We run a test service for fall-protection garments (airbag vests, hip protectors) and build the rigs for our own laboratories.
We need a gantry that pushes over a dressed test dummy in a repeatable way and records the impact.

1. Volume is 12 rigs a year. Build cost aim: EUR 30,000 each, without camera and force instruments.
2. The dummy is an adult about 1.6 m tall, settable from 55 to 90 kg. Once pushed it must fall freely: forward, backward or to either side.
3. The push is up to 300 N at 500 mm/s over 300 mm.
4. The push must be placed anywhere from 700 to 1,400 mm above the floor and across 1,500 mm of width, in under 10 s. It must be aimed up to 40° off level, any way round.
5. Trip lanyards of some garments need an anchor on either side of the push, at least 900 mm apart, good for 100 N each.
6. Record the force at the lower back and at each hip, up to 40 kN, and film the fall.
7. One operator must be able to stand the dummy up again with a hand force of 250 N or less.
8. The test bay is 3.5 m wide, 4 m deep and 2.4 m high. The gantry must roll, and must stand unbolted during a test. The dummy's stand may be anchored to the concrete.
9. Total mass: 450 kg at most, with the dummy at its lightest.
10. Supply: 220 V, 50 Hz, single phase, 1,400 W. There is no compressed air.
11. An emergency stop must end the drive of every motion. Nothing may sink when power fails, and restarting takes a deliberate reset.
12. Our technicians repair rigs on site with hand tools and catalogue spares.

The designer's answer:

## What the push does to the gantry

The push sets the loads. Its reaction of 300 N acts on the frame up to 1,545 mm high, the top of the lift I choose. Aimed 45° off level, it also puts 300 × sin 45° = 212 N sideways or vertically into the positioning axes. The lanyards add 2 × 100 N. The fall loads the dummy and its stand, not the gantry, so the two stand apart.

## Choices that set the layout

| Question | Chosen | Rejected, and why |
|---|---|---|
| What pushes | Servo and ball screw | Air cylinder: no air supply, and its speed follows the load |
| How the column is guided | A rail at top and bottom | Bottom rail only: 300 N × (1.40 − 0.353) m = 314 N m at one rail; between two rails it is at most 300 × 1.484 / 4 = 111 N m |
| What moves the column | Two toothed belts | A 16 mm screw, 2 m long: it whirls near 1.51×10⁸ × 13.6 / 2,000² = 510 rpm, but 1,500 mm in 10 s at 10 mm lead takes 900 rpm |
| How the dummy stands | Heel pins in open notches | Hinged feet: they allow only one plane of fall |
| How its shells are made | Powder printing | Moulding: 18 shells a rig make 216 a year, in 17 shapes |

## A cage that rolls but does not tip

Two welded side frames of 65 × 65 × 2.5 tube are joined by bolted long tubes, so the cage comes apart with hand tools. Crush sleeves let M8 bolts clamp the thin tubes. The castors are 1,400 mm apart front to back. I estimate that a push of about 405 N at the top of the lift would tip the gantry. The motor can give more, so the push drive is limited to 300 N.

The top tubes lie at 2,055 mm. The rear one carries a rope tackle above and behind the dummy's head, and the whole stays under the ceiling.

## The column between its beams

The column is a folded channel, 294 × 55 × 5. With I ≈ 377,000 mm⁴ at its window, a level push bends it to 111,000 × 44.6 / 377,000 = 13 MPa. It hangs from the upper rail. The lower joint floats on bushes in slots, so errors in the rails' spacing do not jam it.

Rails need flat seats, which welded sheet does not give. Steel bars are therefore welded on first and milled afterwards. A line shaft ties the upper and lower belts together and keeps the column square.

## Force at each axis

| Axis | Needs | Has |
|---|---|---|
| Travel | 212 N; 412 N briefly, if both lanyards also pull sideways | 1.27 N m × 3.5 × 2π / 0.1 m × 0.9 = 251 N rated, 754 N peak |
| Lift | About 18 kg (177 N) + 212 + 200 = 589 N | 1.27 × 2π / 0.01 × 0.9 = 718 N rated |
| Push | 300 N | 718 N rated, limited to 300 |

All three use 400 W servos. At peak, 3.81 × 3.5 = 13 N m enters the line shaft; its couplings take 20. The servo couplings take 5 N m against a peak of 3.81.

The lift screw turns at 900 rpm for 150 mm/s and whirls near 1,450. A 10 mm lead can run back under load, so the lift motor has a brake. Lift and pusher share bearing block, motor adapter, coupling and nut, which cuts cost and spares.

## Aiming by hand

Aim changes between tests, not during them, so swivel and tilt have clamping levers and engraved scales instead of motors. The swivel turns in a slit ring, with a slip ring in its bore for the leads. The tilt slot ends at 0 and 45°.

In the pusher, a square acetal piston keeps the rod from turning. At 3,000 rpm the 10 mm lead gives 500 mm/s.

The crossbar, a 60 × 40 × 3 aluminium tube, carries a lanyard hook near each end. A 100 N pull bends it to less than 10 MPa. Two sliding holders with scales also sit on it.

## A dummy that falls free and still measures

A steel skeleton takes the blows; printed shells give the shape. A polyurethane lumbar column lets hips and chest land separately. Ballast plates of 1.8 kg set the mass. The stand turns on a slewing ring and locks every 15°. The landing mat is 600 mm wide: hands beside the body land up to 253 mm off its middle line, past the 225 of a mat 450 wide.

A catalogue sensor takes 5 kN, not 40. Each therefore sits in a steel cap whose rim carries most of the load. If the sensor gives 2 µm at 5 kN, the full rim of 1,627 mm² × 206 kN/mm² / 12 mm is eleven times as stiff, for a range of 60 kN. The 45 mm hip block does not support the whole rim, so I count on about 50 kN at the lower back and 55 at the hips.

## Materials and processes at 12 a year

Nothing here pays for tooling.

| Pieces | Material | Process and its demand on the shape |
|---|---|---|
| Frame and cross tubes | S235 | Sawn, jig drilled; one tube size |
| Beams, column, shelves, brackets | S235 | Laser cut, folded; one thickness per piece |
| Rail seats | S235 bar | Welded, then milled; stock left for the cut |
| Control box, door | DC01, 3 mm | Laser cut, folded |
| Carriage and travel plates, bearing blocks, swivel ring | 6061-T6 | Milled |
| Crossbar, pusher barrel | 6063-T6 | Sawn from extruded tube |
| Push rod; bush; piston | 304; phosphor bronze; acetal | Sawn tube; turned; milled |
| Skeleton (except its acetal arm bars), ballast | S235 | Sawn or laser cut, welded, bolted |
| Sensor caps, swivel spigot, trunnions | C45 | Turned |
| Dummy shells, belt guards | PA12 | Powder printed |
| Cushions, soft pads | NBR | Cut from sheet |

Motors, drives, rails, screws, belts, bearings, castors, chains, sensors, camera and tackle are bought.

## Leads that follow the column

Each motor has one 8 mm cable. Both chains bend at 48 mm, six cable diameters. The long chain's loop runs out past the left post, so a slide on the column carries it where the fixed shelf ends.

The stop button opens both safe-torque-off channels of each drive, drops the contactor and closes the lift brake. A reset button restores them.

## Building and repairing it

1. Weld the sides, bolt the cage together, fit the castors.
2. Build each beam on the bench with its belt; hang the lower one, then the line shaft, then the upper one.
3. Fit rails, column, crossbar and pusher.
4. Fit chains and control box; test the stop circuit.
5. Anchor the stand, lay the mat, build the dummy, place the camera.

Belts tension in slots from the front. The pusher lifts out of its yoke once its leads, trunnions and levers are removed.

## Check against the brief

| Need | Verdict |
|---|---|
| 1 Cost | Not costed: parts and hours must be priced against EUR 30,000 before release. Shared screw-drive parts, hand-set angles and untooled processes serve it |
| 2 Dummy | Met by calculation: 1.6 m, 50 to about 99 kg; to be weighed. Free fall to be tested |
| 3 Push | Drive met by calculation: 300 N, 500 mm/s, 300 mm. **Missed** on the dummy as placed: the pad runs 690 − 538 = 152 mm before it touches the chest. For a push over the full 300 the gantry must be rolled nearer |
| 4 Position | Range met for a level push: 595 to 1,545 mm high, 1,700 wide; about 6 s a move. **Missed** for forward falls above about 1,100 mm, where I estimate that the stroke ends before the dummy passes its toes |
| 4 Aim | Angle met (45°). **Missed** near the ends of the height and width ranges: at 40° the pad starts 538 × sin 40° = 346 mm above or below the lift's height, so an upward push starts no lower than 941 mm and a downward one no higher than 1,199. Pushes to the left and to the right share only 1,700 − 2 × 346 = 1,008 mm of width. The full width would take 0.5 m more travel, and 3.1 + 0.5 m does not fit the bay: may steep pushes keep to the middle of both ranges? **Reach missed** too: the pad gets 838 × cos 40° = 642 mm from its pivot, the chest is 690 away. The gantry must be rolled nearer, as for the high forward falls, until the retracted pad almost touches the dummy, and back again before its tackle stands the dummy up. Those falls and the steep pushes are then to be tested: at 40° the stroke carries the pad only 300 × cos 40° = 230 mm toward the dummy |
| 5 Lanyards | Spacing met: over 1,000 mm apart. The crossbar takes the 100 N (under 10 MPa); the hooks' own strength has to be worked out |
| 6 Recording | Range met by calculation: about 50 kN at the lowest; each cap must be calibrated in place. **Strength missed** at the hips: if all 40 kN pass up to the hip block, the leg bar bends to 40,000 × 70 / 7,500 = 373 MPa, past S235's 235. Bar and hip screws must be made stronger. Camera fitted, but it looks straight across from 1.2 m, and the head lands 1.6 m to the side: it must be turned toward the mat and its view tested |
| 7 Standing up | About 220 N estimated; to be tested |
| 8 Bay | Met: 3.1 m swept width with the box door shut, 3.6 m deep, 2.09 m high, or 2.17 with the pusher aimed up at the top of the lift. Standing unbolted is to be tested |
| 9 Mass | Met by estimate: 352 kg, and about 29 more for the stand's base ring, the mat and the camera |
| 10 Supply | 3 × 400 + 72 = 1,272 W of rated output would overdraw below 91% efficiency, but the work takes only 412 × 0.3 + 589 × 0.15 + 300 × 0.5 + 72 = 434 W; input to be tested |
| 11 Stop | Provided in the circuit; to be tested. The push motor has no brake: whether friction holds the rod when it is aimed down must be worked out; if not, it needs a braked motor |
| 12 Repair | Met for bolted and bought parts, except the force sensors, whose caps must be lapped to them; welded frames go back to the shop. A spare sensor lapped into its cap therefore goes with each rig; its calibration on site has to be worked out. May damaged frames be swapped whole? |

Weak spots: stability depends on the drive's thrust limit, so a slipping clutch must replace the pusher's coupling (one shared part fewer) and let go just above 300 N; whether one fits the motor adapter's bore, 36 mm wide and 50 deep, must be checked. The hand clamps' grip is untested. With the arms set forward for a fall on the hip, the hands land up to about 580 mm off the mat's middle line, past the 300 that it covers; a loose mat must catch them, and its size and place have to be worked out. No fence keeps people out of the fall zone. One must, with its gate wired into the stop circuit and start, reset and a second stop button outside; its place in the bay has to be worked out.

Not yet in the model that follows:

- Needed before release: clutch, fence, stronger hip joints, the camera's turn toward the mat, the hooks' strength, the push rod's hold without power, the pricing of parts and hours, full-stroke pushes, high forward falls and steep pushes from close up, the buyer's word on the range of the steep ones
- Can follow: the loose mat for the hands, the spare sensor's calibration on site, the buyer's word on swapping damaged frames

design.py (build123d, millimetres) builds the pieces and their assembly, and ends with product, the parts list, where each made piece names the folder of its shop programs. Part 1 of 5:

FILE: design.py
"""Fall-protection garment test gantry: a travelling column with a servo pusher that topples a mannequin."""

import functools
import math
from bisect import bisect
from contextlib import contextmanager
from itertools import accumulate

from build123d import *


# Frame. X runs from its middle, Y back from the posts' front faces, Z up from the floor.
TUBE, TUBE_WALL, TUBE_R = 65, 2.5, 6
HALF = TUBE / 2
POST_X = 1230
SPAN = POST_X - HALF
WHEELBASE = 1400
BOTTOM_Z, TOP_Z = 135, 2055
MID_Z = (BOTTOM_Z + TOP_Z) / 2
POST_FOOT, POST_TOP = BOTTOM_Z + HALF, 2089
CROSS_Z = 1852  # heights in the beams are those of the upper one; the lower one mirrors it about MID_Z
BRACKET_T = 4
SLEEVE_D, SLEEVE_HOLE = 12, 12.5  # crush sleeves round the bolts that pass through tubes
CASTOR_STEM, CASTOR_NUT_HOLE = 20, 25
CORNER_ARM, CORNER_LEG = 100, 102
CORNER_BOLTS, CORNER_SIDE_BOLT = (59, 85), 72
T_ARM, T_LEG, T_BOLT, T_ARM_BOLTS = 159, 90, 64, (60, 128)
TUBE_BOLTS = (-1176, -1104, 1152)
SHELF_BOLTS = (-1104, -368, 368, 490, 1152)
CASTOR_X, CASTOR_PAD, CASTOR_WHEEL, CASTOR_TRAIL = 1135, (78, 45, 8), 75, 24
CASTOR_TOP = BOTTOM_Z - HALF - CASTOR_PAD[2]
STUB_LENGTH, CLEAT_LENGTH, CLEAT_PLAY, CLEAT_HOLE = 110, 110, 0.8, 13
CROSS_PLAY = 1  # at each end of a cross tube
TACKLE_X = 359
SHELF_X, SHELF_DEPTH, SHELF_APRON, SHELF_SHEET = (-1128, 430, 1223), 82, 55, 2  # in two lengths

# Beams and travel drive
BEAM_T, BEAM_LIP, BEAM_EDGE = 3, 28, 1698
BEAM_STEPS = ((-1173, 1223, 1742), (-1123, 1170, 1801), (-1036, 1070, 1890))
BEAM_CENTRE = 25
BEAM_BOLTS, BEAM_BOLT_Z = (-996, 113, 346, 579, 812, 1045), 1857
BEAM_SPARE = [(x, z) for x in (-989, 430, 498) for z in (1744, 1801)] + [(x, 1731) for x in (-7, 623, 937)] + [(1040, 1801)]  # holes for fittings
STRAP_X, STRAP_WIDTH = 160, 50
TRAVEL = (-900, 800)
RAIL_Z, RAIL_PAD, PAD_SHOULDER = 1837, (25, 8), (4, 2)  # width and height of the rail's seat and of its datum shoulder
RAIL_W, RAIL_H, RAIL_GRIP, RAIL_PITCH, GUIDE_H = 20, 17.5, 9, 60, 30  # size 20 profile rail
GUIDE_L, GUIDE_W, GUIDE_HOLES = 77.5, 44, (36, 32)
TRAVEL_RAIL, TRAVEL_END_HOLE = (-1048, 948), 38  # the rails run on to the stops' feet, so that the blocks stay on them while the buffers give
TRAVEL_HOLES = range(TRAVEL_RAIL[0] + TRAVEL_END_HOLE, TRAVEL_RAIL[1], RAIL_PITCH)
STOP_FOOT, STOP_HIGH, STOP_T, STOP_HOLES = (35, 10), 50, 12, (18, 29)
BUFFER_D, BUFFER_L, BUFFER_HIGH, BUFFER_STUD = 20, 25, 36, 10
SHAFT_X, SHAFT_Y, SHAFT_D = 998, 55, 15
STUB_Z, COUPLING_Z = (1655, 1813), 1654
BELT_Z, BELT_W, BELT_T = 1773, 16, 2
SHORT_BELT_Z = 1720
TOOTH_PITCH, DRIVE_TEETH, MOTOR_TEETH, WHEEL_TEETH = 5, 20, 16, 56  # long belts T5, short belt AT5
IDLER_X, IDLER_Y, IDLER_D, IDLER_L = (-1116, 1166), 62, 50, 24
DRIVE_T, CLAMP_BAR, BRACKET_SCREWS = 6, (64, 15, 5), 22  # brackets of the drive
IDLER_STUD, IDLER_SCREW_Z = 38, 1784
BEAM_RIB = (360, 25, 6)
BRACKET_TOP = BELT_Z + IDLER_L / 2 + DRIVE_T
GUARD_X, GUARD_Y, GUARD_T, GUARD_SCREWS = (870, 1168), (1, 104.5), 2.5, (48, 71)
ROLLER_X, ROLLER_Y, ROLLER_D = 34, 62, 30
DRIVE_HUB_SCREW, WHEEL_HUB_SCREW, MOTOR_HUB_SCREW, COLLAR_SCREW = -16, 15, -13.8, 18
FLANGE_BOLTS = 53  # two-bolt flange bearing, bore 15
SHAFT_SCREWS = [(x, z) for x in (-42, 42) for z in (1738, 1752)]
MOTOR_X, MOTOR_SCREW_Z = 1114, 1740
FLAG_X, FLAG_SCREW_Z = (-880, 820), 1730
SERVO, SERVO_PILOT, SERVO_PCD, SERVO_SHAFT, SERVO_FLANGE = 60, 50, 70, 14, 8  # 60 mm servo flange
SERVO_L, BRAKED_L, PLUG_Z = 98, 135, 30

# Column and lift. X runs from the column's middle.
COLUMN_X, COLUMN_W, COLUMN_DEPTH, COLUMN_T, COLUMN_Z = 434, 294, 55, 5, (300, 2000)
PLATE_T = 12
RAIL_Y = TUBE + RAIL_PAD[1]
WEB_Y = RAIL_Y + GUIDE_H + PLATE_T
WEB_BACK = WEB_Y + COLUMN_T
TRAVEL_GUIDES, TRAVEL_PLATE_H, COLUMN_BOLTS = 100, 84, (118, 30)
CLAMP_Y = IDLER_Y + IDLER_D / 2
CLAMP_SIZE, CLAMP_SCREWS = (110, 40), (45, 14)
LIFT, BAR_Z = (595, 1545), 1130
LIFT_RAIL_X, PLUG_WELDS = 75, range(530, 1581, 50)
LIFT_RAIL, LIFT_END_HOLE = (506, 1634), 24  # on to the stops' feet
LIFT_HOLES = range(LIFT_RAIL[0] + LIFT_END_HOLE, LIFT_RAIL[1], RAIL_PITCH)
RISER, RISER_SHOULDER = (22, 25), 3
FLOAT_SLOT, BUSH_BORE, BUSH_JOURNAL, BUSH_FLANGE = (17, 12.2), 8.5, 11.9, (20, 3)
LIFT_GUIDES, CARRIAGE = 42, (210, 176)
CARRIAGE_Y = WEB_BACK + RISER[1] + GUIDE_H
BAR_Y = CARRIAGE_Y + PLATE_T
LIFT_HEAD_Z, FOOT_Z, FOOT_SEAT = 1664, (478, 500), (26.03, 11)
LEDGE_Z, LEDGE_DEPTH, LEDGE_HIGH, LEDGE_SCREWS = 1676, 55, 42, [(x, 1709) for x in (-125, -50, 70, 125)]
HOME_AT, LIMIT_AT = (3, 76), (42, 1670)
DROP_W, DROP_T, DROP_Y, DROP_Z = 84, 5, -98, (385, 513, 565)
DROP_SCREWS, DROP_SLOTS = [(x, z) for x in (-32, 32) for z in (535, 555)], [(x, z) for x in (-18, 18) for z in (400, 425, 450)]
LIFT_SWITCH_Y, LIFT_SWITCH_Z = 155, (560, 1580)
SPLITTER_AT, CABLE_HOLDERS = (75, 1725), [(119, z) for z in (700, 1000, 1300)]

# Ball screw drive of the lift and the pusher. Z runs from the bearing block's face toward the nut.
SCREW_D, LEAD, JOURNAL = 16, 10, 12
NUT_D, NUT_BODY, NUT_FLANGE, NUT_FLANGE_T, NUT_PCD = 28, 47, 48, 10, 38  # DIN 69051 flanged nut
HEAD, HEAD_L, ADAPTER_L, SPIGOT_L = 64, 36, 55, 12
BEARING_D, BEARING_W, BEARING_SEAT, NIP_GAP = 28, 8, 16, 0.4  # bearing 7001
HEAD_SCREWS = [(x, z) for x in (-12, 12) for z in (-8, -28)]
SCREW_Y = WEB_BACK + HEAD / 2
NUT_HOUSING, HOUSING_SCREWS = (56, 47, 40), (22, 10)
FOOT_SCREWS = 22

# Crossbar, swivel and pusher
BAR = (1130, 40, 60)
BAR_WALL, BAR_BOLTS = 3, 75
GUIDE_STRIP, STRIP_SCREWS, SCALE_T = (158, 548, 18, 4), (290, 410, 530), 1
HOLDER_X, HOLDER_L, HOLDER_NOSE, HOLDER_TOP, HOLDER_W = 154, 126, 28, 48, 60
HOLDER_SCREWS, THUMB_X = [(x, y) for x in (12, 86) for y in (-26, 26)], 28
NUT_BAR, NUT_BAR_PITCH = (35, 15, 5), 15
HOOK_X, HOOK_R, HOOK_BAR, HOOK_SCREWS = (450, 485, 513), 13, (5, 15), (459, 459 + NUT_BAR_PITCH)
SADDLE, SADDLE_L, RING_L, SADDLE_BOLTS = 110, 60, 30, 43
SWIVEL_D, SWIVEL_BORE, SWIVEL_PCD, DIAL_D, DIAL_T = 60, 30, 45, 106, 8
SLIP_RING_LUG, SLIP_RING_SCREWS, SLIP_RING_KEY = 28, [(20, -8), (20, 8)], (14.2, 8)
DIAL_Y = BAR_Y + SADDLE_L + RING_L + 0.2
CHEEK_T, CHEEK_L, CHEEK_GAP, TILT, TILT_R, TRUNNION_D = 6, 220, 0.2, 45, 70, 14
PIVOT_Y = DIAL_Y + DIAL_T + CHEEK_L
STROKE, BARREL, BARREL_WALL, CAP_L = 300, 60, 4, 20
PISTON_L, ROD_D, ROD_BORE, ROD_FLANGE_T, RING_T = 20, 25, 19, 6, 5
PISTON_Z = SPIGOT_L + RING_T + NUT_BODY + NUT_FLANGE_T
STOP_TUBE = 55  # keeps piston and bush apart at full stroke
BARREL_L = PISTON_Z + PISTON_L + ROD_FLANGE_T + STROKE + RING_T + STOP_TUBE + SPIGOT_L
ROD_END, PAD_D, PAD_T, PAD_STEM, ROD_PIN = BARREL_L + 38, 80, 10, 20, 9
BARREL_SCREWS, BUSH_D, BUSH_L, WIPER_D = 16, 30, 27, 33
MAGNET, MAGNET_SEAT = (10, 3), (9.92, 3.5)
REED_Z = (PISTON_Z + PISTON_L / 2, PISTON_Z + PISTON_L / 2 + STROKE)

# Cable chains
LONG_CHAIN = dict(high=29, wide=56, radius=48, pitch=37)
LONG_CHAIN_Y, LONG_CHAIN_BEND, LONG_CHAIN_ENDS = -50, -900, (1062, COLUMN_X - 14)
SHORT_CHAIN = dict(high=18, wide=40, radius=48, pitch=17)
SHORT_CHAIN_X, SHORT_CHAIN_BEND, SHORT_CHAIN_ENDS = 127, 1263, (510, 1030)
CHAIN_SCREW, CHAIN_SCREW_IN = 9, 14
SLIDE_L, SLIDE_Y, SLIDE_TOP, SLIDE_T, SLIDE_LUG = 740, (-76, -24), BOTTOM_Z + HALF - 4, 2, (70, 6)
DUCT_X, DUCT_Y, DUCT_H, DUCT_WALL, DUCT_SCREWS = (-10, 41), (-44, 12), 13, 2.5, [(-3, y) for y in (-36, 4)]
CHAIN_ARM_X, CHAIN_ARM_SCREWS = 149, [(122, s * NUT_BAR_PITCH / 2) for s in (-1, 1)]

# Control box. X runs from its floor to its door, Z from its underside
BOX, BOX_AT, BOX_T = (123, 520, 387), (1197, 0, 1042), 3
BOX_BOLTS, BOX_PORTS = (30, 90, 357), ((23, 136, 25), (23, 168, 25), (47, 150, 16))
DOOR_PLAY, DOOR_OPEN, HINGE_AT, HINGE_Z, HINGE_SCREWS = 0.8, 110, (BOX[0] + 3, 3), (60, 327), (18, 15)
LATCH_AT, LATCH_DEPTH, CAM_REACH, KEEPER = (-470, BOX[2] / 2), 18, 43, (5, 16, 30)
TRAY_X = 10
TRAY_SCREWS = [(y, z) for y in (-500, -30) for z in (25, 362)]
DRIVES_AT, DRIVE_SIZE = [(y, 285) for y in (-110, -250, -390)], (40, 130, 160)
SUPPLY_AT, SUPPLY_SIZE = (-215, 75), (30, 97, 99)
FILTER_AT, FILTER_SIZE = (-484, 290), (30, 50, 44)
DIN_AT, DIN_LENGTH, DIN_SHOULDER, DIN_HIGH, RELAY_HIGH = (-400, 80), 200, 51.5, 85, 125
BOARD_AT, BOARD_SIZE, BOARD_HOLES, BOARD_T = (-95, 72), (110, 90), (50, 40), 1.6
BOARD_PLUGS = dict(supply=(-48, -10), safety=(-48, 10), push=(-34, 36), lift=(-16, 36), travel=(2, 36), brake=(17, 36), lamp=(28, 36), column=(47, 14), reeds=(47, -6), usb=(0, -42))
SCREEN_AT, SCREEN_CUT, SCREEN_SCREWS = (-215, 235), (330, 255), (172, 100)
STOP_BUTTON_AT, RESET_AT, INLET_AT = (-130, 47), (-75, 47), (70, -432)
LAMP_Z, LAMP_SCREWS = (1860, 2077), (2035, 2065)

# Turntable, mannequin and camera. The mannequin's sizes run from the point on the floor under its ankles' middle.
TABLE_AT, STAND_Y = (343, 1280), 35  # it stands behind the axis, so that one stroke topples it backward or forward
BASE_D, BASE_BORE, BASE_T = 450, 280, 30
ANCHOR_PCD, ANCHOR_HOLE, ANCHOR_EAR = 270, 12, 36
SLEW_D, SLEW_H, SLEW_PCD = (375, 340, 305), 16, (358, 322)
DISC_D, DISC_T = 430, 10
DISC_TOP = BASE_T + SLEW_H + DISC_T
INDEX_R, INDEX_STEP, INDEX_ANGLE, INDEX_LIFT = 201, 15, 240, 7
MAT, MAT_Y, FALL = (600, 1200, 50), 1220, 88.7  # the mat lies behind the turntable, and catches hands that hang beside the body
SOLE_T, ANKLE_X, SPLAY = 10, 101, 14
FOOT_POCKET, FOOT_POCKET_Y = (44, 68, 26), -74  # a wall parts it from the room for the leg's weld
HEEL_Y, HEEL_PIN, HEEL_TONGUE = 80, (10, 60), 30
HEEL_STOP_T, HEEL_STOP_X, HEEL_SCREWS = 12, 24, (14, 30)
SKIN, TORSO_SKIN, END_WALL, RIB_T, PLAY = 4, 6, 6, 6, 0.3
LEG_BAR, LEG_LEAN, LEG_HOLES, HIP_BOLTS = (30, 50), 2, range(50, 711, 30), 14
ARM_BAR, ARM_LEAN, RUBBER_T, ARM_GAP, SHOULDER_BORE = (16, 25), 6, 5, 3.8, 12
HIP, HIP_BACK, HIP_Z, SPINE = (172, 100, 45), 55, 900, (50, 30)
LUMBAR_D, LUMBAR_PLATE, LUMBAR_PCD = 100, 10, 80
SHOULDER, SHOULDER_Z, SHOULDER_SCREW, NECK, NECK_TOP = (166, 30, 25), 1357, 3, 25, 1657
BALLAST_Z, BALLAST_T, BALLAST_POSTS, BALLAST_PLATES, BALLAST_MOST, POST_L = 1070, 20, (45, 44), 2, 14, 325
CHEST_RIBS, TIE = (1130, 1205, 1280, 1354), (25, 112, 10)
WAIST_SCREW = (54, 36)
SENSOR, STRIKE_D, STRIKE_L, STRIKE_GRIP, FLESH_T, HIP_SENSOR_Z = (28, 12), 58, 46, 36, 20, 830
SEAT_W, SEAT_DEPTH = 64, 0.3  # a ground flat, left bare, across the bar under each force sensor and its cap
GROIN, WAIST_Z = (60, 837), 955
TRIPOD_AT, TRIPOD_TOP, TRIPOD_HUB, TRIPOD_SPREAD = (-838, 1400), 937, (45, 672), 17
# Outer skin, right side, in rows of height, x from, x to, y from, y to, fullness
FOOT_ROWS = [(66, -41, 41, -144, 58, 2.8), (73, -41, 41, -144, 59, 2.7), (80, -41, 41, -138, 60, 2.6), (94, -36, 36, -100, 58, 2.4), (108, -33, 33, -62, 51, 2.4), (128, -30, 30, -42, 42, 2.4), (150, -30, 30, -38, 38, 2.4)]
SHIN_ROWS = [(150, 70, 130, -38, 38), (198, 68, 130, -37, 39), (298, 59, 139, -42, 52), (400, 42, 142, -48, 64), (470, 40, 134, -52, 54), (525, 38, 134, -58, 48)]
THIGH_ROWS = [(525, 38, 134, -58, 48), (580, 30, 139, -62, 54), (645, 20, 145, -70, 66), (756, 8, 155, -82, 84), (831, 10, 147, -80, 90), (875, 22, 137, -66, 76), (899, 40, 126, -46, 54)]
PELVIS_ROWS = [(785, -60, 60, -40, 48), (810, -96, 96, -66, 82), (845, -115, 115, -82, 104), (885, -119, 119, -88, 111), (920, -118, 118, -88, 103), (955, -113, 113, -86, 86)]
CHEST_ROWS = [(1050, -111, 111, -91, 90), (1070, -114, 114, -95, 93), (1110, -117, 117, -97, 94), (1184, -122, 122, -101, 98), (1240, -129, 129, -108, 103), (1280, -139, 139, -120, 106),
              (1325, -152, 152, -114, 103), (1365, -154, 154, -90, 90), (1392, -143, 143, -68, 74), (1412, -106, 106, -54, 62), (1428, -58, 58, -48, 52)]
HEAD_ROWS = [(1428, -44, 44, -42, 46), (1448, -43, 43, -50, 46), (1468, -53, 53, -80, 50), (1500, -63, 63, -88, 66), (1545, -68, 68, -88, 90), (1575, -67, 67, -88, 94), (1656, -62, 62, -80, 88)]
NOSE_ROWS = [(1512, -9, 9, -92, -70), (1520, -14, 14, -105, -70), (1535, -10, 10, -100, -70), (1566, -6, 6, -86, -70)]
UPPER_ARM_ROWS = [(1120, 161, 229, -34, 36), (1172, 150, 220, -38, 40), (1234, 139, 215, -44, 44), (1280, 147, 213, -46, 46), (1333, 158, 209, -46, 46), (1398, 159, 203, -42, 42)]
FOREARM_ROWS = [(880, 213, 252, -26, 26), (924, 207, 252, -28, 28), (1017, 184, 246, -37, 37), (1085, 168, 238, -39, 39), (1120 - RUBBER_T, 162, 230, -35, 36)]
PALM_ROWS = [(802, 224, 248, -38, 40), (825, 220, 252, -38, 40), (855, 215, 253, -33, 33), (880, 213, 252, -26, 26)]
FINGER_Y, FINGER_ROWS = (-27, -9, 9, 27), [(744, 199, 213), (760, 208, 229), (782, 222, 242), (812, 228, 246)]
THUMB_ROWS = [(808, 172, 186, -46, -30), (830, 186, 206, -43, -24), (850, 203, 228, -36, -12), (868, 218, 240, -24, -2)]

RIGHT, LEFT, BACK, FRONT, UP, DOWN = (Vector(v) for v in ((1, 0, 0), (-1, 0, 0), (0, 1, 0), (0, -1, 0), (0, 0, 1), (0, 0, -1)))
CUT, KEEP, BOTH = Mode.SUBTRACT, Mode.INTERSECT, (-1, 1)
PITCH = {3: 0.5, 4: 0.7, 5: 0.8, 6: 1, 8: 1.25, 10: 1.5, 12: 1.75}
CORE = {3: 2.5, 4: 3.3, 5: 4.2, 6: 5, 8: 6.8, 10: 8.5, 12: 10.2}
CLEAR = {3: 3.4, 4: 4.5, 5: 5.5, 6: 6.6, 8: 9, 10: 11, 12: 13.5}
CAP_HEAD = {3: 5.5, 4: 7, 5: 8.5, 6: 10, 8: 13, 10: 16}
HEX_KEY = {3: 2.5, 4: 3, 5: 4, 6: 5, 8: 6, 10: 8}
NUT = {4: (7, 3.2), 5: (8, 4.7), 10: (16, 8.4), 12: (18, 10.8)}
LEAD_IN, WASHER_T = 0.5, 1.6
EDGE_BREAK, BRUSHED_HOLE = 0.3, 30  # pieces too large to tumble are brushed: outlines, cut-outs, open tube ends, and holes from this size on


# ---------------------------------------------------------------- features

def sin(angle):
    return math.sin(math.radians(angle))


def cos(angle):
    return math.cos(math.radians(angle))


def front(y):
    """A sketch plane in x and z; it extrudes toward the front."""
    return Plane.XZ.offset(-y)


def side(x):
    """A sketch plane in y and z; it extrudes toward the right."""
    return Plane.YZ.offset(x)


def level(z):
    return Plane.XY.offset(z)


def grid(a, b):
    return [(u * a, v * b) for u in BOTH for v in BOTH]


def circle(pcd, count, start=45):
    return [(pcd / 2 * cos(start + k * 360 / count), pcd / 2 * sin(start + k * 360 / count)) for k in range(count)]


def mirrored(z, up):
    """A height in the upper beam (up = 1), or its match in the lower one (up = -1)."""
    return MID_Z + up * (z - MID_Z)


def block(x, y, z, mode=Mode.ADD):
    with Locations((sum(x) / 2, sum(y) / 2, sum(z) / 2)):
        Box(abs(x[1] - x[0]), abs(y[1] - y[0]), abs(z[1] - z[0]), mode=mode)


def bosses(points, along, d, length, mode=Mode.ADD):
    with Locations(*[Plane(p, z_dir=along) for p in points]):
        Cylinder(d / 2, length, align=(Align.CENTER, Align.CENTER, Align.MIN), mode=mode)


def holes(points, along, d, depth):
    bosses(points, along, d, depth, CUT)


def tapped(points, along, d, depth):
    """Blind threads, drilled three pitches deeper."""
    holes(points, along, d, depth)
    holes(points, along, CORE[d], depth + 3 * PITCH[d])


def counterbored(points, along, d, depth):
    holes(points, along, CLEAR[d], depth)
    holes(points, along, CAP_HEAD[d] + 1.5, d + 0.5)


def sink(points, along, d, across):
    """A 90 degree cone from the diameter across down to the bore d."""
    with Locations(*[Plane(p, z_dir=along) for p in points]):
        Cone(across / 2, d / 2, (across - d) / 2, align=(Align.CENTER, Align.CENTER, Align.MIN), mode=CUT)


def countersunk(points, along, d, depth):
    holes(points, along, CLEAR[d], depth)
    sink(points, along, CLEAR[d], 2.24 * d)


def seat(point, along, d, depth):
    """A bore with its lead-in."""
    holes([point], along, d, depth)
    sink([point], along, d, d + 2 * LEAD_IN)


def sleeved(points, along, depth=TUBE):
    """Bolt holes through a tube. The sleeve goes in through the far wall and bears on the inside of the near one."""
    holes(points, along, CLEAR[8], depth)
    holes([Vector(p) + along * depth / 2 for p in points], along, SLEEVE_HOLE, depth / 2)


def slots(points, length, width, angle=0):
    with Locations(*points):
        SlotOverall(length, width, rotation=angle)


def panel(u, v, r=0, mode=Mode.ADD):
    """A rectangle between two values each way."""
    with Locations((sum(u) / 2, sum(v) / 2)):
        size = abs(u[1] - u[0]), abs(v[1] - v[0])
        RectangleRounded(*size, r, mode=mode) if r else Rectangle(*size, mode=mode)


def shaped(corners):
    """An outline through corners (u, v) or (u, v, radius)."""
    points = [c[:2] for c in corners]
    clockwise = sum(a[0] * b[1] - b[0] * a[1] for a, b in zip(points, points[1:] + points[:1])) < 0
    with BuildSketch(mode=Mode.PRIVATE) as outline:
        Polygon(*(points[::-1] if clockwise else points), align=None)
        for u, v, *radius in corners:
            if radius:
                fillet(outline.vertices().sort_by_distance((u, v, 0))[0], radius[0])
    return outline.sketch


def folded(points, t):
    """The section of a sheet with square bends of inside radius t; points run along one face, with the metal on their left."""
    ways = [(Vector(b) - Vector(a)).normalized() for a, b in zip(points, points[1:])]
    near, far = [], []
    for point, a, b in zip(points, [None, *ways], [*ways, None]):
        across = Vector(point) + sum((Vector(-w.Y, w.X) * t for w in (a, b) if w is not None), Vector())
        radii = ((), ()) if a is None or b is None else ((2 * t,), (t,)) if a.cross(b).Z > 0 else ((t,), (2 * t,))
        near.append((*point, *radii[0]))
        far.append((across.X, across.Y, *radii[1]))
    return shaped(near + far[::-1])


def break_edges(part, t, seams=()):
    """Breaks the cut edges of a sheet of thickness t, on both its faces; seams that are welded stay square."""
    rims = [edge for face in part.faces() if face.area > t * sum(e.length for e in face.edges()) / 2 for edge in face.edges()]
    chamfer([edge for edge in rims if rims.count(edge) == 1 and edge not in seams and not (edge.is_closed and 2 * edge.radius < BRUSHED_HOLE)], EDGE_BREAK)


def turned(profile):
    """Revolves corners (radius, z) about Z."""
    revolve(Plane.XZ * shaped(profile), Axis.Z)


def tube(plane, length, size=(TUBE, TUBE), wall=TUBE_WALL, r=TUBE_R):
    with BuildSketch(plane) as section:
        RectangleRounded(*size, r) if r else Rectangle(*size)
        offset(amount=-wall, mode=CUT)
    extrude(section.sketch, amount=length)


def hexagon(across, z, height, mode=Mode.ADD):
    with BuildSketch(level(z)) as outline:
        RegularPolygon(across / 2, 6, major_radius=False)
    extrude(outline.sketch, amount=height, mode=mode)


# ---------------------------------------------------------------- frame

def post(hand, face, bolts=(), side_bolts=(), spare=()):
    """hand and face: the sides in x and y that carry the brackets. Heights are from the floor."""
    with BuildPart() as part:
        tube(level(POST_FOOT), POST_TOP - POST_FOOT)
        sleeved([face * HALF + UP * z for z in (*(TOP_Z - d for d in CORNER_BOLTS), *bolts)], -face)
        sleeved([hand * HALF + UP * z for z in (TOP_Z - CORNER_SIDE_BOLT, *side_bolts)], -hand)
        for z in spare:
            holes([(0, -HALF, z)], BACK, CLEAR[8], TUBE)
    return part.part


T_BOLT_Z = [mirrored(CROSS_Z, up) + s * T_BOLT for up in BOTH for s in BOTH]
POST_SPARE, RIGHT_POST_SPARE, CROSS_SPARE = 1742, (1474, 1714), -1059  # holes for fittings
MOTOR_PORT, LAMP_PORT = (-10, 1690), (0, 1880)


def make_left_rear_post():
    return post(LEFT, BACK)


def make_right_rear_post():
    return post(RIGHT, BACK)


def make_left_post():
    return post(LEFT, FRONT, [*T_BOLT_Z, *(BOTTOM_Z + d for d in CORNER_BOLTS)], [BOTTOM_Z + CORNER_SIDE_BOLT], [mirrored(POST_SPARE, -1)])


def make_right_post():
    with BuildPart() as part:
        add(post(RIGHT, FRONT, [*T_BOLT_Z, *(BOX_AT[2] + z for z in BOX_BOLTS)], spare=[BOTTOM_Z + CORNER_BOLTS[0], mirrored(POST_SPARE, -1), RIGHT_POST_SPARE[1]]))
        holes([(0, -HALF, RIGHT_POST_SPARE[0])], BACK, CLEAR[8], TUBE_R)
        for x, z, d in BOX_PORTS:  # cable ways
            holes([(BOX_AT[0] + x - POST_X, -HALF, BOX_AT[2] + z)], BACK, d, TUBE_R)
        holes([(MOTOR_PORT[0], HALF, MOTOR_PORT[1])], FRONT, 16, TUBE_R)
        holes([(HALF, *LAMP_PORT)], LEFT, 10, TUBE_R)
    return part.part


def make_left_sill():
    """Stops short of the bend in the corner bracket."""
    with BuildPart() as part:
        tube(front(WHEELBASE + TUBE), WHEELBASE + TUBE - BRACKET_T)
    return part.part


SILL_PORTS, CAMERA_LEAD_Z = ((-10, 38, 28), (14, 26, 12)), -18


def make_right_sill():
    with BuildPart() as part:
        tube(front(WHEELBASE + TUBE), WHEELBASE + TUBE)
        chamfer(part.edges().group_by(Axis.Y)[0], EDGE_BREAK)  # its open end
        for x, y, d in SILL_PORTS:  # cable ways
            holes([(x, y, HALF)], DOWN, d, TUBE_R)
        holes([(-HALF, SILL_PORTS[1][1], CAMERA_LEAD_Z)], RIGHT, 12, TUBE_R)
    return part.part


def make_side_tube():
    with BuildPart() as part:
        tube(front(WHEELBASE - TUBE), WHEELBASE - TUBE)
        holes([(0, 40, -HALF)], UP, 6.6, TUBE_R)  # vent
    return part.part


def make_castor_stub():
    with BuildPart() as part:
        tube(side(0), STUB_LENGTH)
        holes([(SPAN - CASTOR_X, 0, -HALF)], UP, CASTOR_NUT_HOLE, TUBE_R)
    return part.part


def make_castor_pad():
    with BuildPart() as part:
        with BuildSketch():
            RectangleRounded(*CASTOR_PAD[:2], 4)
        extrude(amount=CASTOR_PAD[2])
        holes([(0, 0, 0)], UP, CLEAR[12], CASTOR_PAD[2])
    return part.part


def make_cleat():
    """Welded to the sill on its inside, so that the bottom tube butts on the sill."""
    half = HALF - TUBE_WALL - CLEAT_PLAY
    with BuildPart() as part:
        with BuildSketch(side(0)):
            add(folded([(half, -18), (half, half), (-half, half), (-half, -18)], BRACKET_T))
        extrude(amount=CLEAT_LENGTH)
        holes([(SPAN - abs(x), -HALF, 0) for x in TUBE_BOLTS], BACK, CLEAT_HOLE, TUBE)
    return part.part


def make_crush_sleeve():
    return ring(CLEAR[8], SLEEVE_D, TUBE - TUBE_WALL)


def make_top_tube():
    with BuildPart() as part:
        tube(side(-SPAN), 2 * SPAN)
        sleeved([(x, -HALF, 0) for x in TUBE_BOLTS[::2]], BACK)
        holes([(TUBE_BOLTS[1], -HALF, 0)], BACK, CLEAR[8], TUBE)
    return part.part


def make_rear_top_tube():
    with BuildPart() as part:
        tube(side(-SPAN), 2 * SPAN)
        sleeved([(x, HALF, 0) for x in (-TUBE_BOLTS[0], -TUBE_BOLTS[2], TACKLE_X)], FRONT)
    return part.part


TANG_T, TANG_W, TANG_TIP, TANG_Z = 6, 40, 16, (-42, -12, 24)  # the rope pulls across the tang's flat while the mannequin lies


def make_tackle():
    """Hooked to the mannequin's eye, it stands the mannequin up with a pull of 220 N at most, and holds it while it is dressed.
    It is parked for the test. The origin is on its tang; the rope's tail is left off"""
    upper, lower, sheave, hook = -95, -165, 50, 16
    edge = list(zip((TANG_TIP / 2, TANG_W / 2, TANG_W / 2), TANG_Z))
    with BuildPart() as part:
        with BuildSketch(front(TANG_T)):
            add(shaped([(s * x, z, 6) for s in BOTH for x, z in edge[::s]]))
        extrude(amount=TANG_T)
        holes([(0, 0, 0)], BACK, CLEAR[8], TANG_T)
        bosses([(0, TANG_T / 2, -36)], DOWN, TANG_T + 2, -36 - upper)  # swivel
        bosses([(-12, TANG_T / 2, z) for z in (upper, lower)], RIGHT, sheave, 24)
        bosses([(x, TANG_T / 2 + y, upper) for x, y in grid(6, sheave / 2 - 5)], DOWN, 6, upper - lower)
        block((-9, 9), (sheave / 2 - 4, sheave / 2 + 14), (upper - 14, upper + 6))  # cam cleat
        with Locations(Plane((0, TANG_T / 2, lower - sheave / 2 - hook), z_dir=RIGHT)):  # snap hook
            Torus(hook, 4)
    return part.part


def make_bottom_tube():
    with BuildPart() as part:
        tube(side(-SPAN), 2 * SPAN)
        sleeved([(x, -HALF, 0) for x in sorted({*TUBE_BOLTS, *SHELF_BOLTS})], BACK)
        holes([(s * CASTOR_X, 0, -HALF) for s in BOTH], UP, CASTOR_NUT_HOLE, TUBE_R)
        holes([(TRIPOD_AT[0], HALF, CAMERA_LEAD_Z)], FRONT, 12, TUBE_R)  # camera lead
    return part.part


def cross_tube(up):
    with BuildPart() as part:
        tube(side(CROSS_PLAY - SPAN), 2 * (SPAN - CROSS_PLAY))
        sleeved([(s * (POST_X - d), -HALF, 0) for s in BOTH for d in T_ARM_BOLTS], BACK)
        sleeved([(x, -HALF, up * (BEAM_BOLT_Z - CROSS_Z)) for x in BEAM_BOLTS], BACK)
        holes([(CROSS_SPARE, -HALF, 0)], BACK, CLEAR[8], TUBE_R)
    return part.part


def make_upper_cross_tube():
    return cross_tube(1)


def make_lower_cross_tube():
    return cross_tube(-1)


TRAVEL_STOPS = [end + s * (COLUMN_W / 2 + BUFFER_L + STOP_T) for end, s in zip(TRAVEL, BOTH)]
RAIL_PAD_X, RAIL_PAD_L = sum(TRAVEL) / 2, TRAVEL_STOPS[1] - TRAVEL_STOPS[0] + 6


def make_rail_pad():
    """Seat and datum shoulder are milled after it is welded to its cross tube."""
    ends, edge = (-RAIL_PAD_L / 2, RAIL_PAD_L / 2), -RAIL_W / 2 - PAD_SHOULDER[0]
    with BuildPart() as part:
        block(ends, (0, RAIL_PAD[1] + PAD_SHOULDER[1]), (edge, edge + RAIL_PAD[0]))
        block(ends, (RAIL_PAD[1], RAIL_PAD[1] + PAD_SHOULDER[1]), (-RAIL_W / 2, RAIL_PAD[0]), CUT)
        stops = [x - s * d for x, s in zip(TRAVEL_STOPS, BOTH) for d in STOP_HOLES]
        holes([(x - RAIL_PAD_X, 0, 0) for x in (*TRAVEL_HOLES, *stops)], BACK, 5, RAIL_PAD[1])
    return part.part


def make_left_corner():
    """The top left corner; the origin is where the axes of post and tube cross, on their front face."""
    t, edge = BRACKET_T, HALF + BRACKET_T
    with BuildPart() as part:
        with BuildSketch(level(-CORNER_LEG)):
            add(folded([(-edge, TUBE - 5), (-edge, -t), (CORNER_ARM, -t)], t))
        extrude(amount=CORNER_LEG + HALF + 1)
        with BuildSketch(front(0)):
            panel((HALF, 2 * CORNER_ARM), (-2 * CORNER_LEG, -HALF), 10)
            slots([(POST_X + (TUBE_BOLTS[0] - TUBE_BOLTS[2]) / 2, 0)], -TUBE_BOLTS[0] - TUBE_BOLTS[2] + 9, 9)
            slots([(0, -d) for d in CORNER_BOLTS], 26, 9)
        extrude(amount=t, mode=CUT)
        block((-edge, -HALF + t), (-t, t), (-65, -3), CUT)  # window in the bend
        holes([(-edge, HALF, -CORNER_SIDE_BOLT)], RIGHT, CLEAR[8], t)
        holes([(-edge, HALF, z - TOP_Z) for z in LAMP_SCREWS], RIGHT, 3, t)
    return part.part


def make_right_corner():
    return mirror(make_left_corner(), Plane.YZ)


def make_t_bracket():
    edge = HALF + BRACKET_T
    with BuildPart() as part:
        with BuildSketch(front(0)) as outline:
            add(shaped([(-edge, -T_LEG, 4), (HALF, -T_LEG, 4), (HALF, -HALF, 3), (T_ARM, -HALF, 3), (T_ARM, HALF, 3), (HALF, HALF, 3), (HALF, T_LEG, 4), (-edge, T_LEG, 4)]))
        extrude(amount=BRACKET_T)
        with BuildSketch(front(0)):
            slots([(0, s * T_BOLT) for s in BOTH], 24, 9, 90)
            slots([(d, 0) for d in T_ARM_BOLTS], 30, 9)
        extrude(amount=BRACKET_T, mode=CUT)
    return part.part


def chain_shelf(start, end):
    """Carries the long chain in front of the posts; the origin is on the bottom tube's front face."""
    with BuildPart() as part:
        with BuildSketch(side(start)):
            add(folded([(0, -20), (0, HALF), (-SHELF_DEPTH, HALF), (-SHELF_DEPTH, HALF - SHELF_APRON)], SHELF_SHEET))
        extrude(amount=end - start)
        holes([(x, 0, 0) for x in SHELF_BOLTS], FRONT, CLEAR[8], SHELF_SHEET)
        holes([(x, -SHELF_DEPTH, 0) for x in TUBE_BOLTS[1:]], BACK, CLEAR[8], SHELF_SHEET)
    return part.part


def make_left_shelf(brushed=True):
    with BuildPart() as part:
        add(chain_shelf(*SHELF_X[:2]))
        if brushed:
            break_edges(part, SHELF_SHEET)
    return part.part


def make_right_shelf(brushed=True):
    with BuildPart() as part:
        add(chain_shelf(*SHELF_X[1:]))
        block((SPAN - 5, SHELF_X[2]), (-8, 0), (-HALF, HALF), CUT)
        with BuildSketch(level(HALF)):
            panel((LONG_CHAIN_ENDS[0] + 3, LONG_CHAIN_ENDS[0] + 60), (LONG_CHAIN_Y - 18, LONG_CHAIN_Y + 18), 6)
        extrude(amount=-SHELF_SHEET, mode=CUT)
        holes([(LONG_CHAIN_ENDS[0] - CHAIN_SCREW, LONG_CHAIN_Y + s * chain_screws(LONG_CHAIN), HALF) for s in BOTH], DOWN, CLEAR[4], SHELF_SHEET)
        if brushed:
            break_edges(part, SHELF_SHEET)
    return part.part


def make_tube_plug():
    inner = TUBE - 2 * TUBE_WALL
    with BuildPart() as part:
        with BuildSketch():
            RectangleRounded(TUBE, TUBE, TUBE_R)
        extrude(amount=4)
        chamfer(part.edges().group_by(Axis.Z)[-1], 2)
        tube(level(-12), 12, (inner, inner), 2, TUBE_R - TUBE_WALL)
    return part.part


def make_castor_fork():
    """Braked swivel castor with an M12 stem; the origin is on its bearing face."""
    axle, trail = CASTOR_WHEEL / 2 - CASTOR_TOP, CASTOR_TRAIL
    with BuildPart() as part:
        turned([(0, CASTOR_STEM), (6, CASTOR_STEM), (6, 0), (24, 0), (24, -6), (21, -8), (21, -12), (23, -14), (23, -18), (0, -18)])
        with BuildSketch(side(-18)):
            add(shaped([(-14, -17), (20, -17), (trail + 14, axle - 12, 10), (trail - 16, axle - 12, 10)]))
        extrude(amount=36)
        block((-14, 14), (-40, 80), (-18, -100), CUT)
        bosses([(-28, trail, axle)], RIGHT, 10, 56)
        for s in BOTH:  # thread guards and the brake's rocker pedal
            with Locations(Plane((s * 18, trail, axle), z_dir=(s, 0, 0))):
                Cone(27, 12, 13, align=(Align.CENTER, Align.CENTER, Align.MIN))
            bosses([(s * 31, trail, axle)], (s, 0, 0), 14, 3)
        block((22, 34), (trail - 4, trail + 48), (axle - 2, axle + 2))
    return part.part


def make_castor_wheel():
    with BuildPart() as part:
        r = CASTOR_WHEEL / 2
        turned([(5.1, -13.8), (9, -13.8), (9, -8), (28, -8), (28, -12), (r, -12, 4), (r, 12, 4), (28, 12), (28, 8), (9, 8), (9, 13.8), (5.1, 13.8)])
    return part.part


def make_lamp():
    """Signal lamp on the right corner bracket; X runs from the bracket's face."""
    with BuildPart() as part:
        with BuildSketch(side(0)):
            panel((-15, 15), LAMP_Z, 6)
        extrude(amount=14)
        block((4, 14), (-15, 15), (1897, 1953), CUT)
        holes([(0, 0, z) for z in LAMP_SCREWS], RIGHT, CLEAR[3], 14)
        holes([(8.5, 0, z) for z in LAMP_SCREWS], RIGHT, 6.5, 6)
        holes([(0, 0, TOP_Z - CORNER_SIDE_BOLT)], RIGHT, 16, 5)
    return part.part


def make_lamp_lens():
    with BuildPart() as part:
        block((4, 15), (-15, 15), (1897, 1953))
        fillet(part.edges().filter_by(Axis.Z).group_by(Axis.X)[-1], 6)
    return part.part


# ---------------------------------------------------------------- beams and travel drive

def make_upper_beam(brushed=True):
    """Heights are from the floor; the web's back lies on the cross tube."""
    (x0, x1, _), top = BEAM_STEPS[0], BEAM_STEPS[-1][2]
    with BuildPart() as part:
        with BuildSketch(side(x0)):
            add(folded([(-BEAM_LIP, BEAM_EDGE), (0, BEAM_EDGE), (0, top)], BEAM_T))
        extrude(amount=x1 - x0)
        with BuildSketch(front(0)):
            for (_, _, z), (left, right, _) in zip(BEAM_STEPS, BEAM_STEPS[1:]):
                panel((x0, left), (z, top))
                panel((right, x1), (z, top))
            for s in BOTH:
                panel((BEAM_CENTRE + s * 995, BEAM_CENTRE + s * 1038), (BEAM_EDGE + 12, BEAM_EDGE + 28), 1.5)
            slots([(BEAM_CENTRE + s * 1177, BEAM_EDGE + 24) for s in BOTH], 24, 7, 90)
            slots([(x, BEAM_BOLT_Z) for x in BEAM_BOLTS], 13, CLEAR[8], 90)
            slots([(SHAFT_X, z) for _, z in BEAM_SPARE[:2]], 20, CLEAR[4])
        extrude(amount=BEAM_T, mode=CUT)
        brackets = [(MOTOR_X, MOTOR_SCREW_Z), *((x - end * IDLER_STUD, IDLER_SCREW_Z) for x, end in zip(IDLER_X, BOTH)), *((x, FLAG_SCREW_Z) for x in FLAG_X)]
        screws = [(SHAFT_X + x, z) for x, z in SHAFT_SCREWS] + [(x + s * BRACKET_SCREWS, z) for x, z in brackets for s in BOTH]
        holes([(x, 0, z) for x, z in screws], FRONT, CLEAR[5], BEAM_T)
        holes([(x, 0, z) for x, z in BEAM_SPARE], FRONT, CLEAR[4], BEAM_T)
        if brushed:
            break_edges(part, BEAM_T)
    return part.part


def make_lower_beam(brushed=True):
    return mirror(make_upper_beam(brushed), level(MID_Z))


def make_beam_strap():
    low, high = mirrored(BEAM_STEPS[-1][2], -1), mirrored(BEAM_EDGE, -1) - BEAM_T
    with BuildPart() as part:
        with BuildSketch(side(-STRAP_WIDTH / 2)):
            add(folded([(-BEAM_LIP, high), (-BEAM_LIP, low), (-BEAM_T, low)], BEAM_T))
        extrude(amount=STRAP_WIDTH)
    return part.part


def make_beam_rib():
    """Stands on edge behind a beam's free end, and carries the idler's pull in past the last bolt."""
    with BuildPart() as part:
        Box(*BEAM_RIB, align=(Align.CENTER, Align.MIN, Align.MAX))
    return part.part


def make_shaft_bracket():
    """Carries both bearings of a stub shaft and the two back rollers; heights are from the beam's edge."""
    t, top = DRIVE_T, BRACKET_TOP - BEAM_EDGE
    with BuildPart() as part:
        with BuildSketch(side(-54)):
            add(folded([(78, top), (0, top), (0, 0), (78, 0)], t))
        extrude(amount=108)
        for s in BOTH:
            block((s * 21, s * 54), (0, 24), (0, 29), CUT)
            block((s * 34, s * 54), (0, 78), (0, t), CUT)
        holes([(0, SHAFT_Y, 0)], UP, SHAFT_D + 5, top)
        holes([(s * FLANGE_BOLTS / 2, SHAFT_Y, 0) for s in BOTH], UP, 6, top)
        holes([(s * ROLLER_X, ROLLER_Y, top) for s in BOTH], DOWN, 6, t)
        holes([(s * GUARD_SCREWS[0], GUARD_SCREWS[1], top) for s in BOTH], DOWN, 4, t)
        holes([(x, 0, z - BEAM_EDGE) for x, z in SHAFT_SCREWS], BACK, 5, t)
    return part.part


def make_motor_bracket():
    t = DRIVE_T
    with BuildPart() as part:
        with BuildSketch(side(-42)):
            add(folded([(0, 52), (0, 0), (92, 0)], t))
        extrude(amount=84)
        holes([(0, SHAFT_Y, 0)], UP, SERVO_PILOT + 0.3, t)
        holes([(x, SHAFT_Y + y, 0) for x, y in circle(SERVO_PCD, 4)], UP, 5, t)
        with BuildSketch(front(t)):
            slots([(s * BRACKET_SCREWS, MOTOR_SCREW_Z - BEAM_EDGE) for s in BOTH], 16, CLEAR[5])
        extrude(amount=t, mode=CUT)
    return part.part


def make_idler_bracket():
    """Slides in its slots to tension a long belt; heights are from the belt's middle."""
    t, low = DRIVE_T, -IDLER_L / 2 - DRIVE_T
    with BuildPart() as part:
        with BuildSketch(side(-IDLER_STUD - 8)):
            add(folded([(0, IDLER_SCREW_Z - BELT_Z + 9), (0, low), (IDLER_Y + 12, low)], t))
        extrude(amount=2 * IDLER_STUD + 16)
        holes([(k * IDLER_STUD, IDLER_Y, low) for k in (-1, 0, 1)], UP, 6, t)
        with BuildSketch(front(t)):
            slots([(s * BRACKET_SCREWS, IDLER_SCREW_Z - BELT_Z) for s in BOTH], 20, CLEAR[5])
        extrude(amount=t, mode=CUT)
    return part.part


def make_clamp_bar():
    """Draws a slotted bracket against the beam, so that one key sets it from the front."""
    with BuildPart() as part:
        Box(*CLAMP_BAR, align=(Align.CENTER, Align.CENTER, Align.MIN))
        holes([(s * BRACKET_SCREWS, 0, 0) for s in BOTH], UP, 5, CLAMP_BAR[2])
    return part.part


def drive_guard(low):
    """A hood over the wheels of a stub shaft, from the height low; it comes off toward the back."""
    (x0, x1), (y0, y1), t, top = GUARD_X, GUARD_Y, GUARD_T, BRACKET_TOP
    with BuildPart() as part:
        block(GUARD_X, GUARD_Y, (low, top + t))
        fillet(part.edges().group_by(Axis.Y)[-1], 4)
        block((x0 + t, x1 - t), (y0, y1 - t), (low + t, top), CUT)
        block((x0, x0 + t), (y0, CLAMP_Y + 7), (BELT_Z - BELT_W / 2 - 3, BELT_Z + BELT_W / 2 + 3), CUT)
        block((x1 - t, x1), (y0, CLAMP_Y + 7), (BELT_Z - IDLER_L / 2 - DRIVE_T - 2, top), CUT)
        block((IDLER_X[1] - 2 * IDLER_STUD - 16, x1), (y0, DRIVE_T + CLAMP_BAR[2] + 2), (top, top + t), CUT)
        block((SHAFT_X - ROLLER_X - 4, SHAFT_X + ROLLER_X + 4), (y0, SHAFT_Y + 25), (top, top + t), CUT)
        holes([(SHAFT_X + s * GUARD_SCREWS[0], GUARD_SCREWS[1], top) for s in BOTH], UP, CLEAR[4], t)
    return part.part


def make_upper_guard():
    with BuildPart() as part:
        add(drive_guard(BEAM_EDGE))
        for x, half, reach in ((SHAFT_X, 35, 79), (MOTOR_X, 48, 93)):
            block((x - half, x + half), (0, reach), (BEAM_EDGE, BEAM_EDGE + GUARD_T), CUT)
    return part.part


def make_lower_guard():
    low = BELT_Z - 28
    with BuildPart() as part:
        add(drive_guard(low))
        for half, reach in ((10, SHAFT_Y + 10), (55, DRIVE_T + 2)):
            block((SHAFT_X - half, SHAFT_X + half), (0, reach), (low, low + GUARD_T), CUT)
    return mirror(part.part, level(MID_Z))


def make_nip_guard():
    """Fills the gap where a long belt runs onto its left idler, whose axis is the origin."""
    with BuildPart() as part:
        with BuildSketch():
            panel((24, 2 * IDLER_STUD + 10), (4 - IDLER_D / 2, IDLER_D / 2 - 4), 2)
            Circle(IDLER_D / 2 + 4.5, mode=CUT)
        extrude(amount=IDLER_L / 2, both=True)
        holes([(k * IDLER_STUD, 0, -IDLER_L / 2) for k in (1, 2)], UP, CLEAR[6], IDLER_L)
    return part.part


def make_flag():
    with BuildPart() as part:
        with BuildSketch(side(-35)):
            add(folded([(0, 42), (0, 0), (WEB_Y - 7, 0)], BRACKET_T))
        extrude(amount=70)
        with BuildSketch(front(BRACKET_T)):
            slots([(s * BRACKET_SCREWS, FLAG_SCREW_Z - BEAM_EDGE) for s in BOTH], 14, CLEAR[5])
        extrude(amount=BRACKET_T, mode=CUT)
    return part.part


def make_stop():
    """Its foot runs along X from the outer corner."""
    long, t = STOP_FOOT
    with BuildPart() as part:
        with BuildSketch(front(0)):
            add(shaped([(0, 0), (long, 0), (long, t), (STOP_T, t, 1), (STOP_T, STOP_HIGH, 2), (0, STOP_HIGH, 2)]))
        extrude(amount=RAIL_W / 2, both=True)
        holes([(x, 0, 0) for x in STOP_HOLES], UP, CLEAR[5], t)
        holes([(0, 0, BUFFER_HIGH)], RIGHT, 6, STOP_T)
    return part.part


def make_buffer():
    with BuildPart() as part:
        turned([(0, -BUFFER_STUD), (3, -BUFFER_STUD), (3, 0), (BUFFER_D / 2, 0), (BUFFER_D / 2 - 1, BUFFER_L, 2), (0, BUFFER_L)])
    return part.part


def rail_section(play=0):
    w, h = RAIL_W / 2 + play, RAIL_H + play
    half = [(w, -play), (w, 5), (w - 3, 8), (w - 3, 10), (w, 13), (w, h - 2), (w - 2, h)]
    return shaped(half + [(-y, z) for y, z in half[::-1]])


def rail(ends, screws):
    with BuildPart() as part:
        with BuildSketch(side(ends[0])):
            add(rail_section())
        extrude(amount=ends[1] - ends[0])
        holes([(x, 0, 0) for x in screws], UP, 6, RAIL_H)
        holes([(x, 0, RAIL_GRIP) for x in screws], UP, 9.5, RAIL_H)
    return part.part


def make_travel_rail():
    return rail(TRAVEL_RAIL, TRAVEL_HOLES)


def make_lift_rail():
    return rail(LIFT_RAIL, LIFT_HOLES)


GUIDE_SCREWS = grid(GUIDE_HOLES[0] / 2, GUIDE_HOLES[1] / 2)

def make_guide_block():
    with BuildPart() as part:
        block((-25, 25), (-GUIDE_W / 2, GUIDE_W / 2), (4.6, GUIDE_H))
        block((-GUIDE_L / 2, GUIDE_L / 2), (1 - GUIDE_W / 2, GUIDE_W / 2 - 1), (4.6, GUIDE_H - 1))  # end caps with wipers
        with BuildSketch(side(0)):
            add(rail_section(0.05))
        extrude(amount=GUIDE_L, both=True, mode=CUT)
        holes([(x, y, GUIDE_H) for x, y in GUIDE_SCREWS], DOWN, 5, 7)
    return part.part


def make_travel_plate():
    with BuildPart() as part:
        with BuildSketch():
            RectangleRounded(COLUMN_W, TRAVEL_PLATE_H, 3)
        extrude(amount=PLATE_T)
        counterbored([(s * TRAVEL_GUIDES + x, y, PLATE_T) for s in BOTH for x, y in GUIDE_SCREWS], DOWN, 5, PLATE_T)
        holes([(x, y, 0) for x, y in grid(*COLUMN_BOLTS)], UP, 8, PLATE_T)
    return part.part


STUB_FLAT = (SHORT_BELT_Z + 8 - STUB_Z[0], BELT_Z - 9 - STUB_Z[0], 1)


def make_stub_shaft():
    length, r = STUB_Z[1] - STUB_Z[0], SHAFT_D / 2
    with BuildPart() as part:
        turned([(0, 0), (r - LEAD_IN, 0), (r, LEAD_IN), (r, length - LEAD_IN), (r - LEAD_IN, length), (0, length)])
        block((-r, r), (r - STUB_FLAT[2], r), STUB_FLAT[:2], CUT)  # flat for the pulleys' set screws
    return part.part


LINE_SHAFT_L = 2 * (COUPLING_Z - 1 - MID_Z)


def make_line_shaft():
    with BuildPart() as part:
        Cylinder(SHAFT_D / 2, LINE_SHAFT_L)
    return part.part


def coupling(d, bores):
    """A clamp coupling, 34 long, with a screw across each slit end."""
    with BuildPart() as part:
        turned([(bores[0] / 2, -17), (d / 2 - 1, -17), (d / 2, -16), (d / 2, 16), (d / 2 - 1, 17), (bores[1] / 2, 17), *([(bores[1] / 2, 0), (bores[0] / 2, 0)] if bores[0] != bores[1] else [])])
        for s in BOTH:
            block((0, d), (-0.6, 0.6), (s * 2, s * 17), CUT)
            block((0, d), (-d, d), (s * 2, s * 3), CUT)
            holes([(d / 2 - 4, -4, s * 10)], FRONT, 6.5, d)
            bosses([(d / 2 - 4, -8, s * 10)], BACK, 5.5, 4.5)
    return part.part


def make_line_coupling():
    return coupling(28, (SHAFT_D, SHAFT_D))


def make_flange_housing():
    with BuildPart() as part:
        with BuildSketch():
            add(shaped([(0, -24, 18), (42, 0, 7), (0, 24, 18), (-42, 0, 7)]))
        extrude(amount=6)
        turned([(0, 0), (20, 0), (19, 13, 2), (0, 13)])
        holes([(0, 0, 0)], UP, 22.1, 13)
        holes([(s * FLANGE_BOLTS / 2, 0, 0) for s in BOTH], UP, CLEAR[6], 6)
    return part.part


def make_flange_insert():
    with BuildPart() as part:
        turned([(SHAFT_D / 2, 2), (11, 2), (11, 22), (SHAFT_D / 2, 22)])
        holes([(0, 0, COLLAR_SCREW)], BACK, 4, 11)
    return part.part


def tip_radius(teeth):
    return teeth * TOOTH_PITCH / math.tau - 0.6


def pulley(teeth, bore, hub, screw, flanged=True):
    """A pulley of 5 mm pitch about the belt's middle; hub: its diameter and where it ends; screw: the set screw's size and height."""
    r, w = tip_radius(teeth), BELT_W / 2 + 1
    with BuildPart() as part:
        with BuildSketch():
            Circle(r)
            with PolarLocations(r, teeth):
                Rectangle(2.4, 2.6, mode=CUT)
        extrude(amount=w, both=True)
        if flanged:
            bosses([(0, 0, w), (0, 0, -w - 1)], UP, 2 * r + 5, 1)
        bosses([(0, 0, math.copysign(w, hub[1]))], (0, 0, hub[1]), hub[0], abs(hub[1]) - w)
        holes([(0, 0, -30)], UP, bore, 60)
        holes([(0, 0, screw[1])], BACK, screw[0], hub[0])
    return part.part


def make_drive_pulley():
    return pulley(DRIVE_TEETH, SHAFT_D, (26, -22), (5, DRIVE_HUB_SCREW))


def make_reduction_pulley():
    return pulley(WHEEL_TEETH, SHAFT_D, (28, 21), (5, WHEEL_HUB_SCREW), False)


def make_motor_pulley():
    return pulley(MOTOR_TEETH, SERVO_SHAFT, (24, -17.5), (4, MOTOR_HUB_SCREW))


def idler(d, flanged):
    w, rim = BELT_W / 2 + 0.5, d / 2 + 2
    with BuildPart() as part:
        edge = [(rim, -w - 1), (rim, -w), (d / 2, -w), (d / 2, w), (rim, w), (rim, w + 1)] if flanged else [(d / 2, -w - 1), (d / 2, w + 1)]
        turned([(6.05, -w - 1), *edge, (6.05, w + 1)])
    return part.part


def make_end_idler():
    return idler(IDLER_D, True)


def make_back_roller():
    return idler(ROLLER_D, False)


def make_idler_sleeve():
    with BuildPart() as part:
        turned([(3.05, -IDLER_L / 2), (6, -IDLER_L / 2), (6, IDLER_L / 2), (3.05, IDLER_L / 2)])
    return part.part


def belt_face(wheels, out):
    """The outline that lies out from the wheels (x, y, radius), anticlockwise; a negative radius bears on the belt's back."""
    rounds = [(Vector(x, y), r + out) for x, y, r in wheels]
    spans = []
    for (a, ra), (b, rb) in zip(rounds, rounds[1:] + rounds[:1]):
        angle = math.degrees(math.atan2((b - a).Y, (b - a).X) - math.acos((ra - rb) / (b - a).length))
        normal = Vector(cos(angle), sin(angle))
        spans.append((a + normal * ra, b + normal * rb))
    edges = []
    for (start, end), (following, _) in zip(spans, spans[1:] + spans[:1]):
        edges += [Edge.make_line(start, end), Edge.make_tangent_arc(end, (end - start).normalized(), following)]
    return Face(Wire(edges))


def belt(wheels):  # teeth left off
    with BuildPart() as part:
        with BuildSketch():
            add(belt_face(wheels, BELT_T))
            add(belt_face(wheels, 0), mode=CUT)
        extrude(amount=BELT_W / 2, both=True)
    return part.part


def make_long_belt():  # its ends meet in the clamp; drawn closed
    back = -ROLLER_D / 2 - BELT_T
    return belt([(IDLER_X[0], IDLER_Y, IDLER_D / 2), (SHAFT_X - ROLLER_X, ROLLER_Y, back), (SHAFT_X, SHAFT_Y, tip_radius(DRIVE_TEETH)),
                 (SHAFT_X + ROLLER_X, ROLLER_Y, back), (IDLER_X[1], IDLER_Y, IDLER_D / 2)])


def make_short_belt():
    return belt([(SHAFT_X, SHAFT_Y, tip_radius(WHEEL_TEETH)), (MOTOR_X, SHAFT_Y, tip_radius(MOTOR_TEETH))])


SIDE_PLUG, UPRIGHT_PLUG, PLUG_L = (SERVO / 2 + 5, 12, -PLUG_Z), (SERVO / 2 + 16, 0, 7 - PLUG_Z), 14


def servo(length, plug=SIDE_PLUG, way=BACK):
    """The flange's face is at z = 0; one plug takes power, brake and encoder."""
    with BuildPart() as part:
        with BuildSketch():
            RectangleRounded(SERVO, SERVO, 4)
        extrude(amount=-length)
        with BuildSketch(level(-SERVO_FLANGE)):
            for u, v in grid(1, 1):
                panel((u * 19.5, u * SERVO), (v * 19.5, v * SERVO), 5)
        extrude(amount=-length, mode=CUT)
        block((SERVO / 2, SERVO / 2 + 10), (-12, 12), (-length, 0))
        block((SERVO / 2, plug[0] + 6), (-8, 8), (-PLUG_Z, 14 - PLUG_Z))
        bosses([plug], way, 9, PLUG_L)
        bosses([(0, 0, 0)], UP, SERVO_PILOT, 3)
        holes([(x, y, 0) for x, y in circle(SERVO_PCD, 4)], DOWN, CLEAR[5], SERVO_FLANGE)
        holes([(0, 0, 3)], DOWN, SERVO_SHAFT + 0.1, 73.1)
    return part.part


def make_servo():
    return servo(SERVO_L)


def make_push_servo():
    return servo(SERVO_L, UPRIGHT_PLUG, RIGHT)


def make_braked_servo():
    return servo(BRAKED_L)


def make_servo_shaft():
    r = SERVO_SHAFT / 2
    with BuildPart() as part:
        turned([(0, -70), (r, -70), (r, 29.5), (r - 0.5, 30), (0, 30)])
        block((-r, r), (r - 1, r), (5, 30), CUT)
    return part.part


# ---------------------------------------------------------------- column and lift

LIFT_STOPS = [end + s * (CARRIAGE[1] / 2 + BUFFER_L + STOP_T) for end, s in zip(LIFT, BOTH)]
RISER_HOLES = [*LIFT_HOLES, *(z - s * d for z, s in zip(LIFT_STOPS, BOTH) for d in STOP_HOLES)]
RISER_Z = (LIFT_STOPS[0] - 2, LIFT_STOPS[1] + 2)
LIMIT_SCREWS = [(LIMIT_AT[0], LIMIT_AT[1] + z) for z in (-13, -1)]
SPLITTER_PLUGS = (-20, -7, 7, 20)
SPLITTER_SCREWS = [(SPLITTER_AT[0] + x, SPLITTER_AT[1]) for x in (-20, 20)]
COLUMN_PORT, SENSOR_PORTS = (15, 454), [(HOME_AT[0], 1632), (LIMIT_AT[0], 1625)]


def chain_screws(chain):
    """How far from a chain's middle its two end screws stand."""
    return chain["wide"] / 2 - CHAIN_SCREW_IN
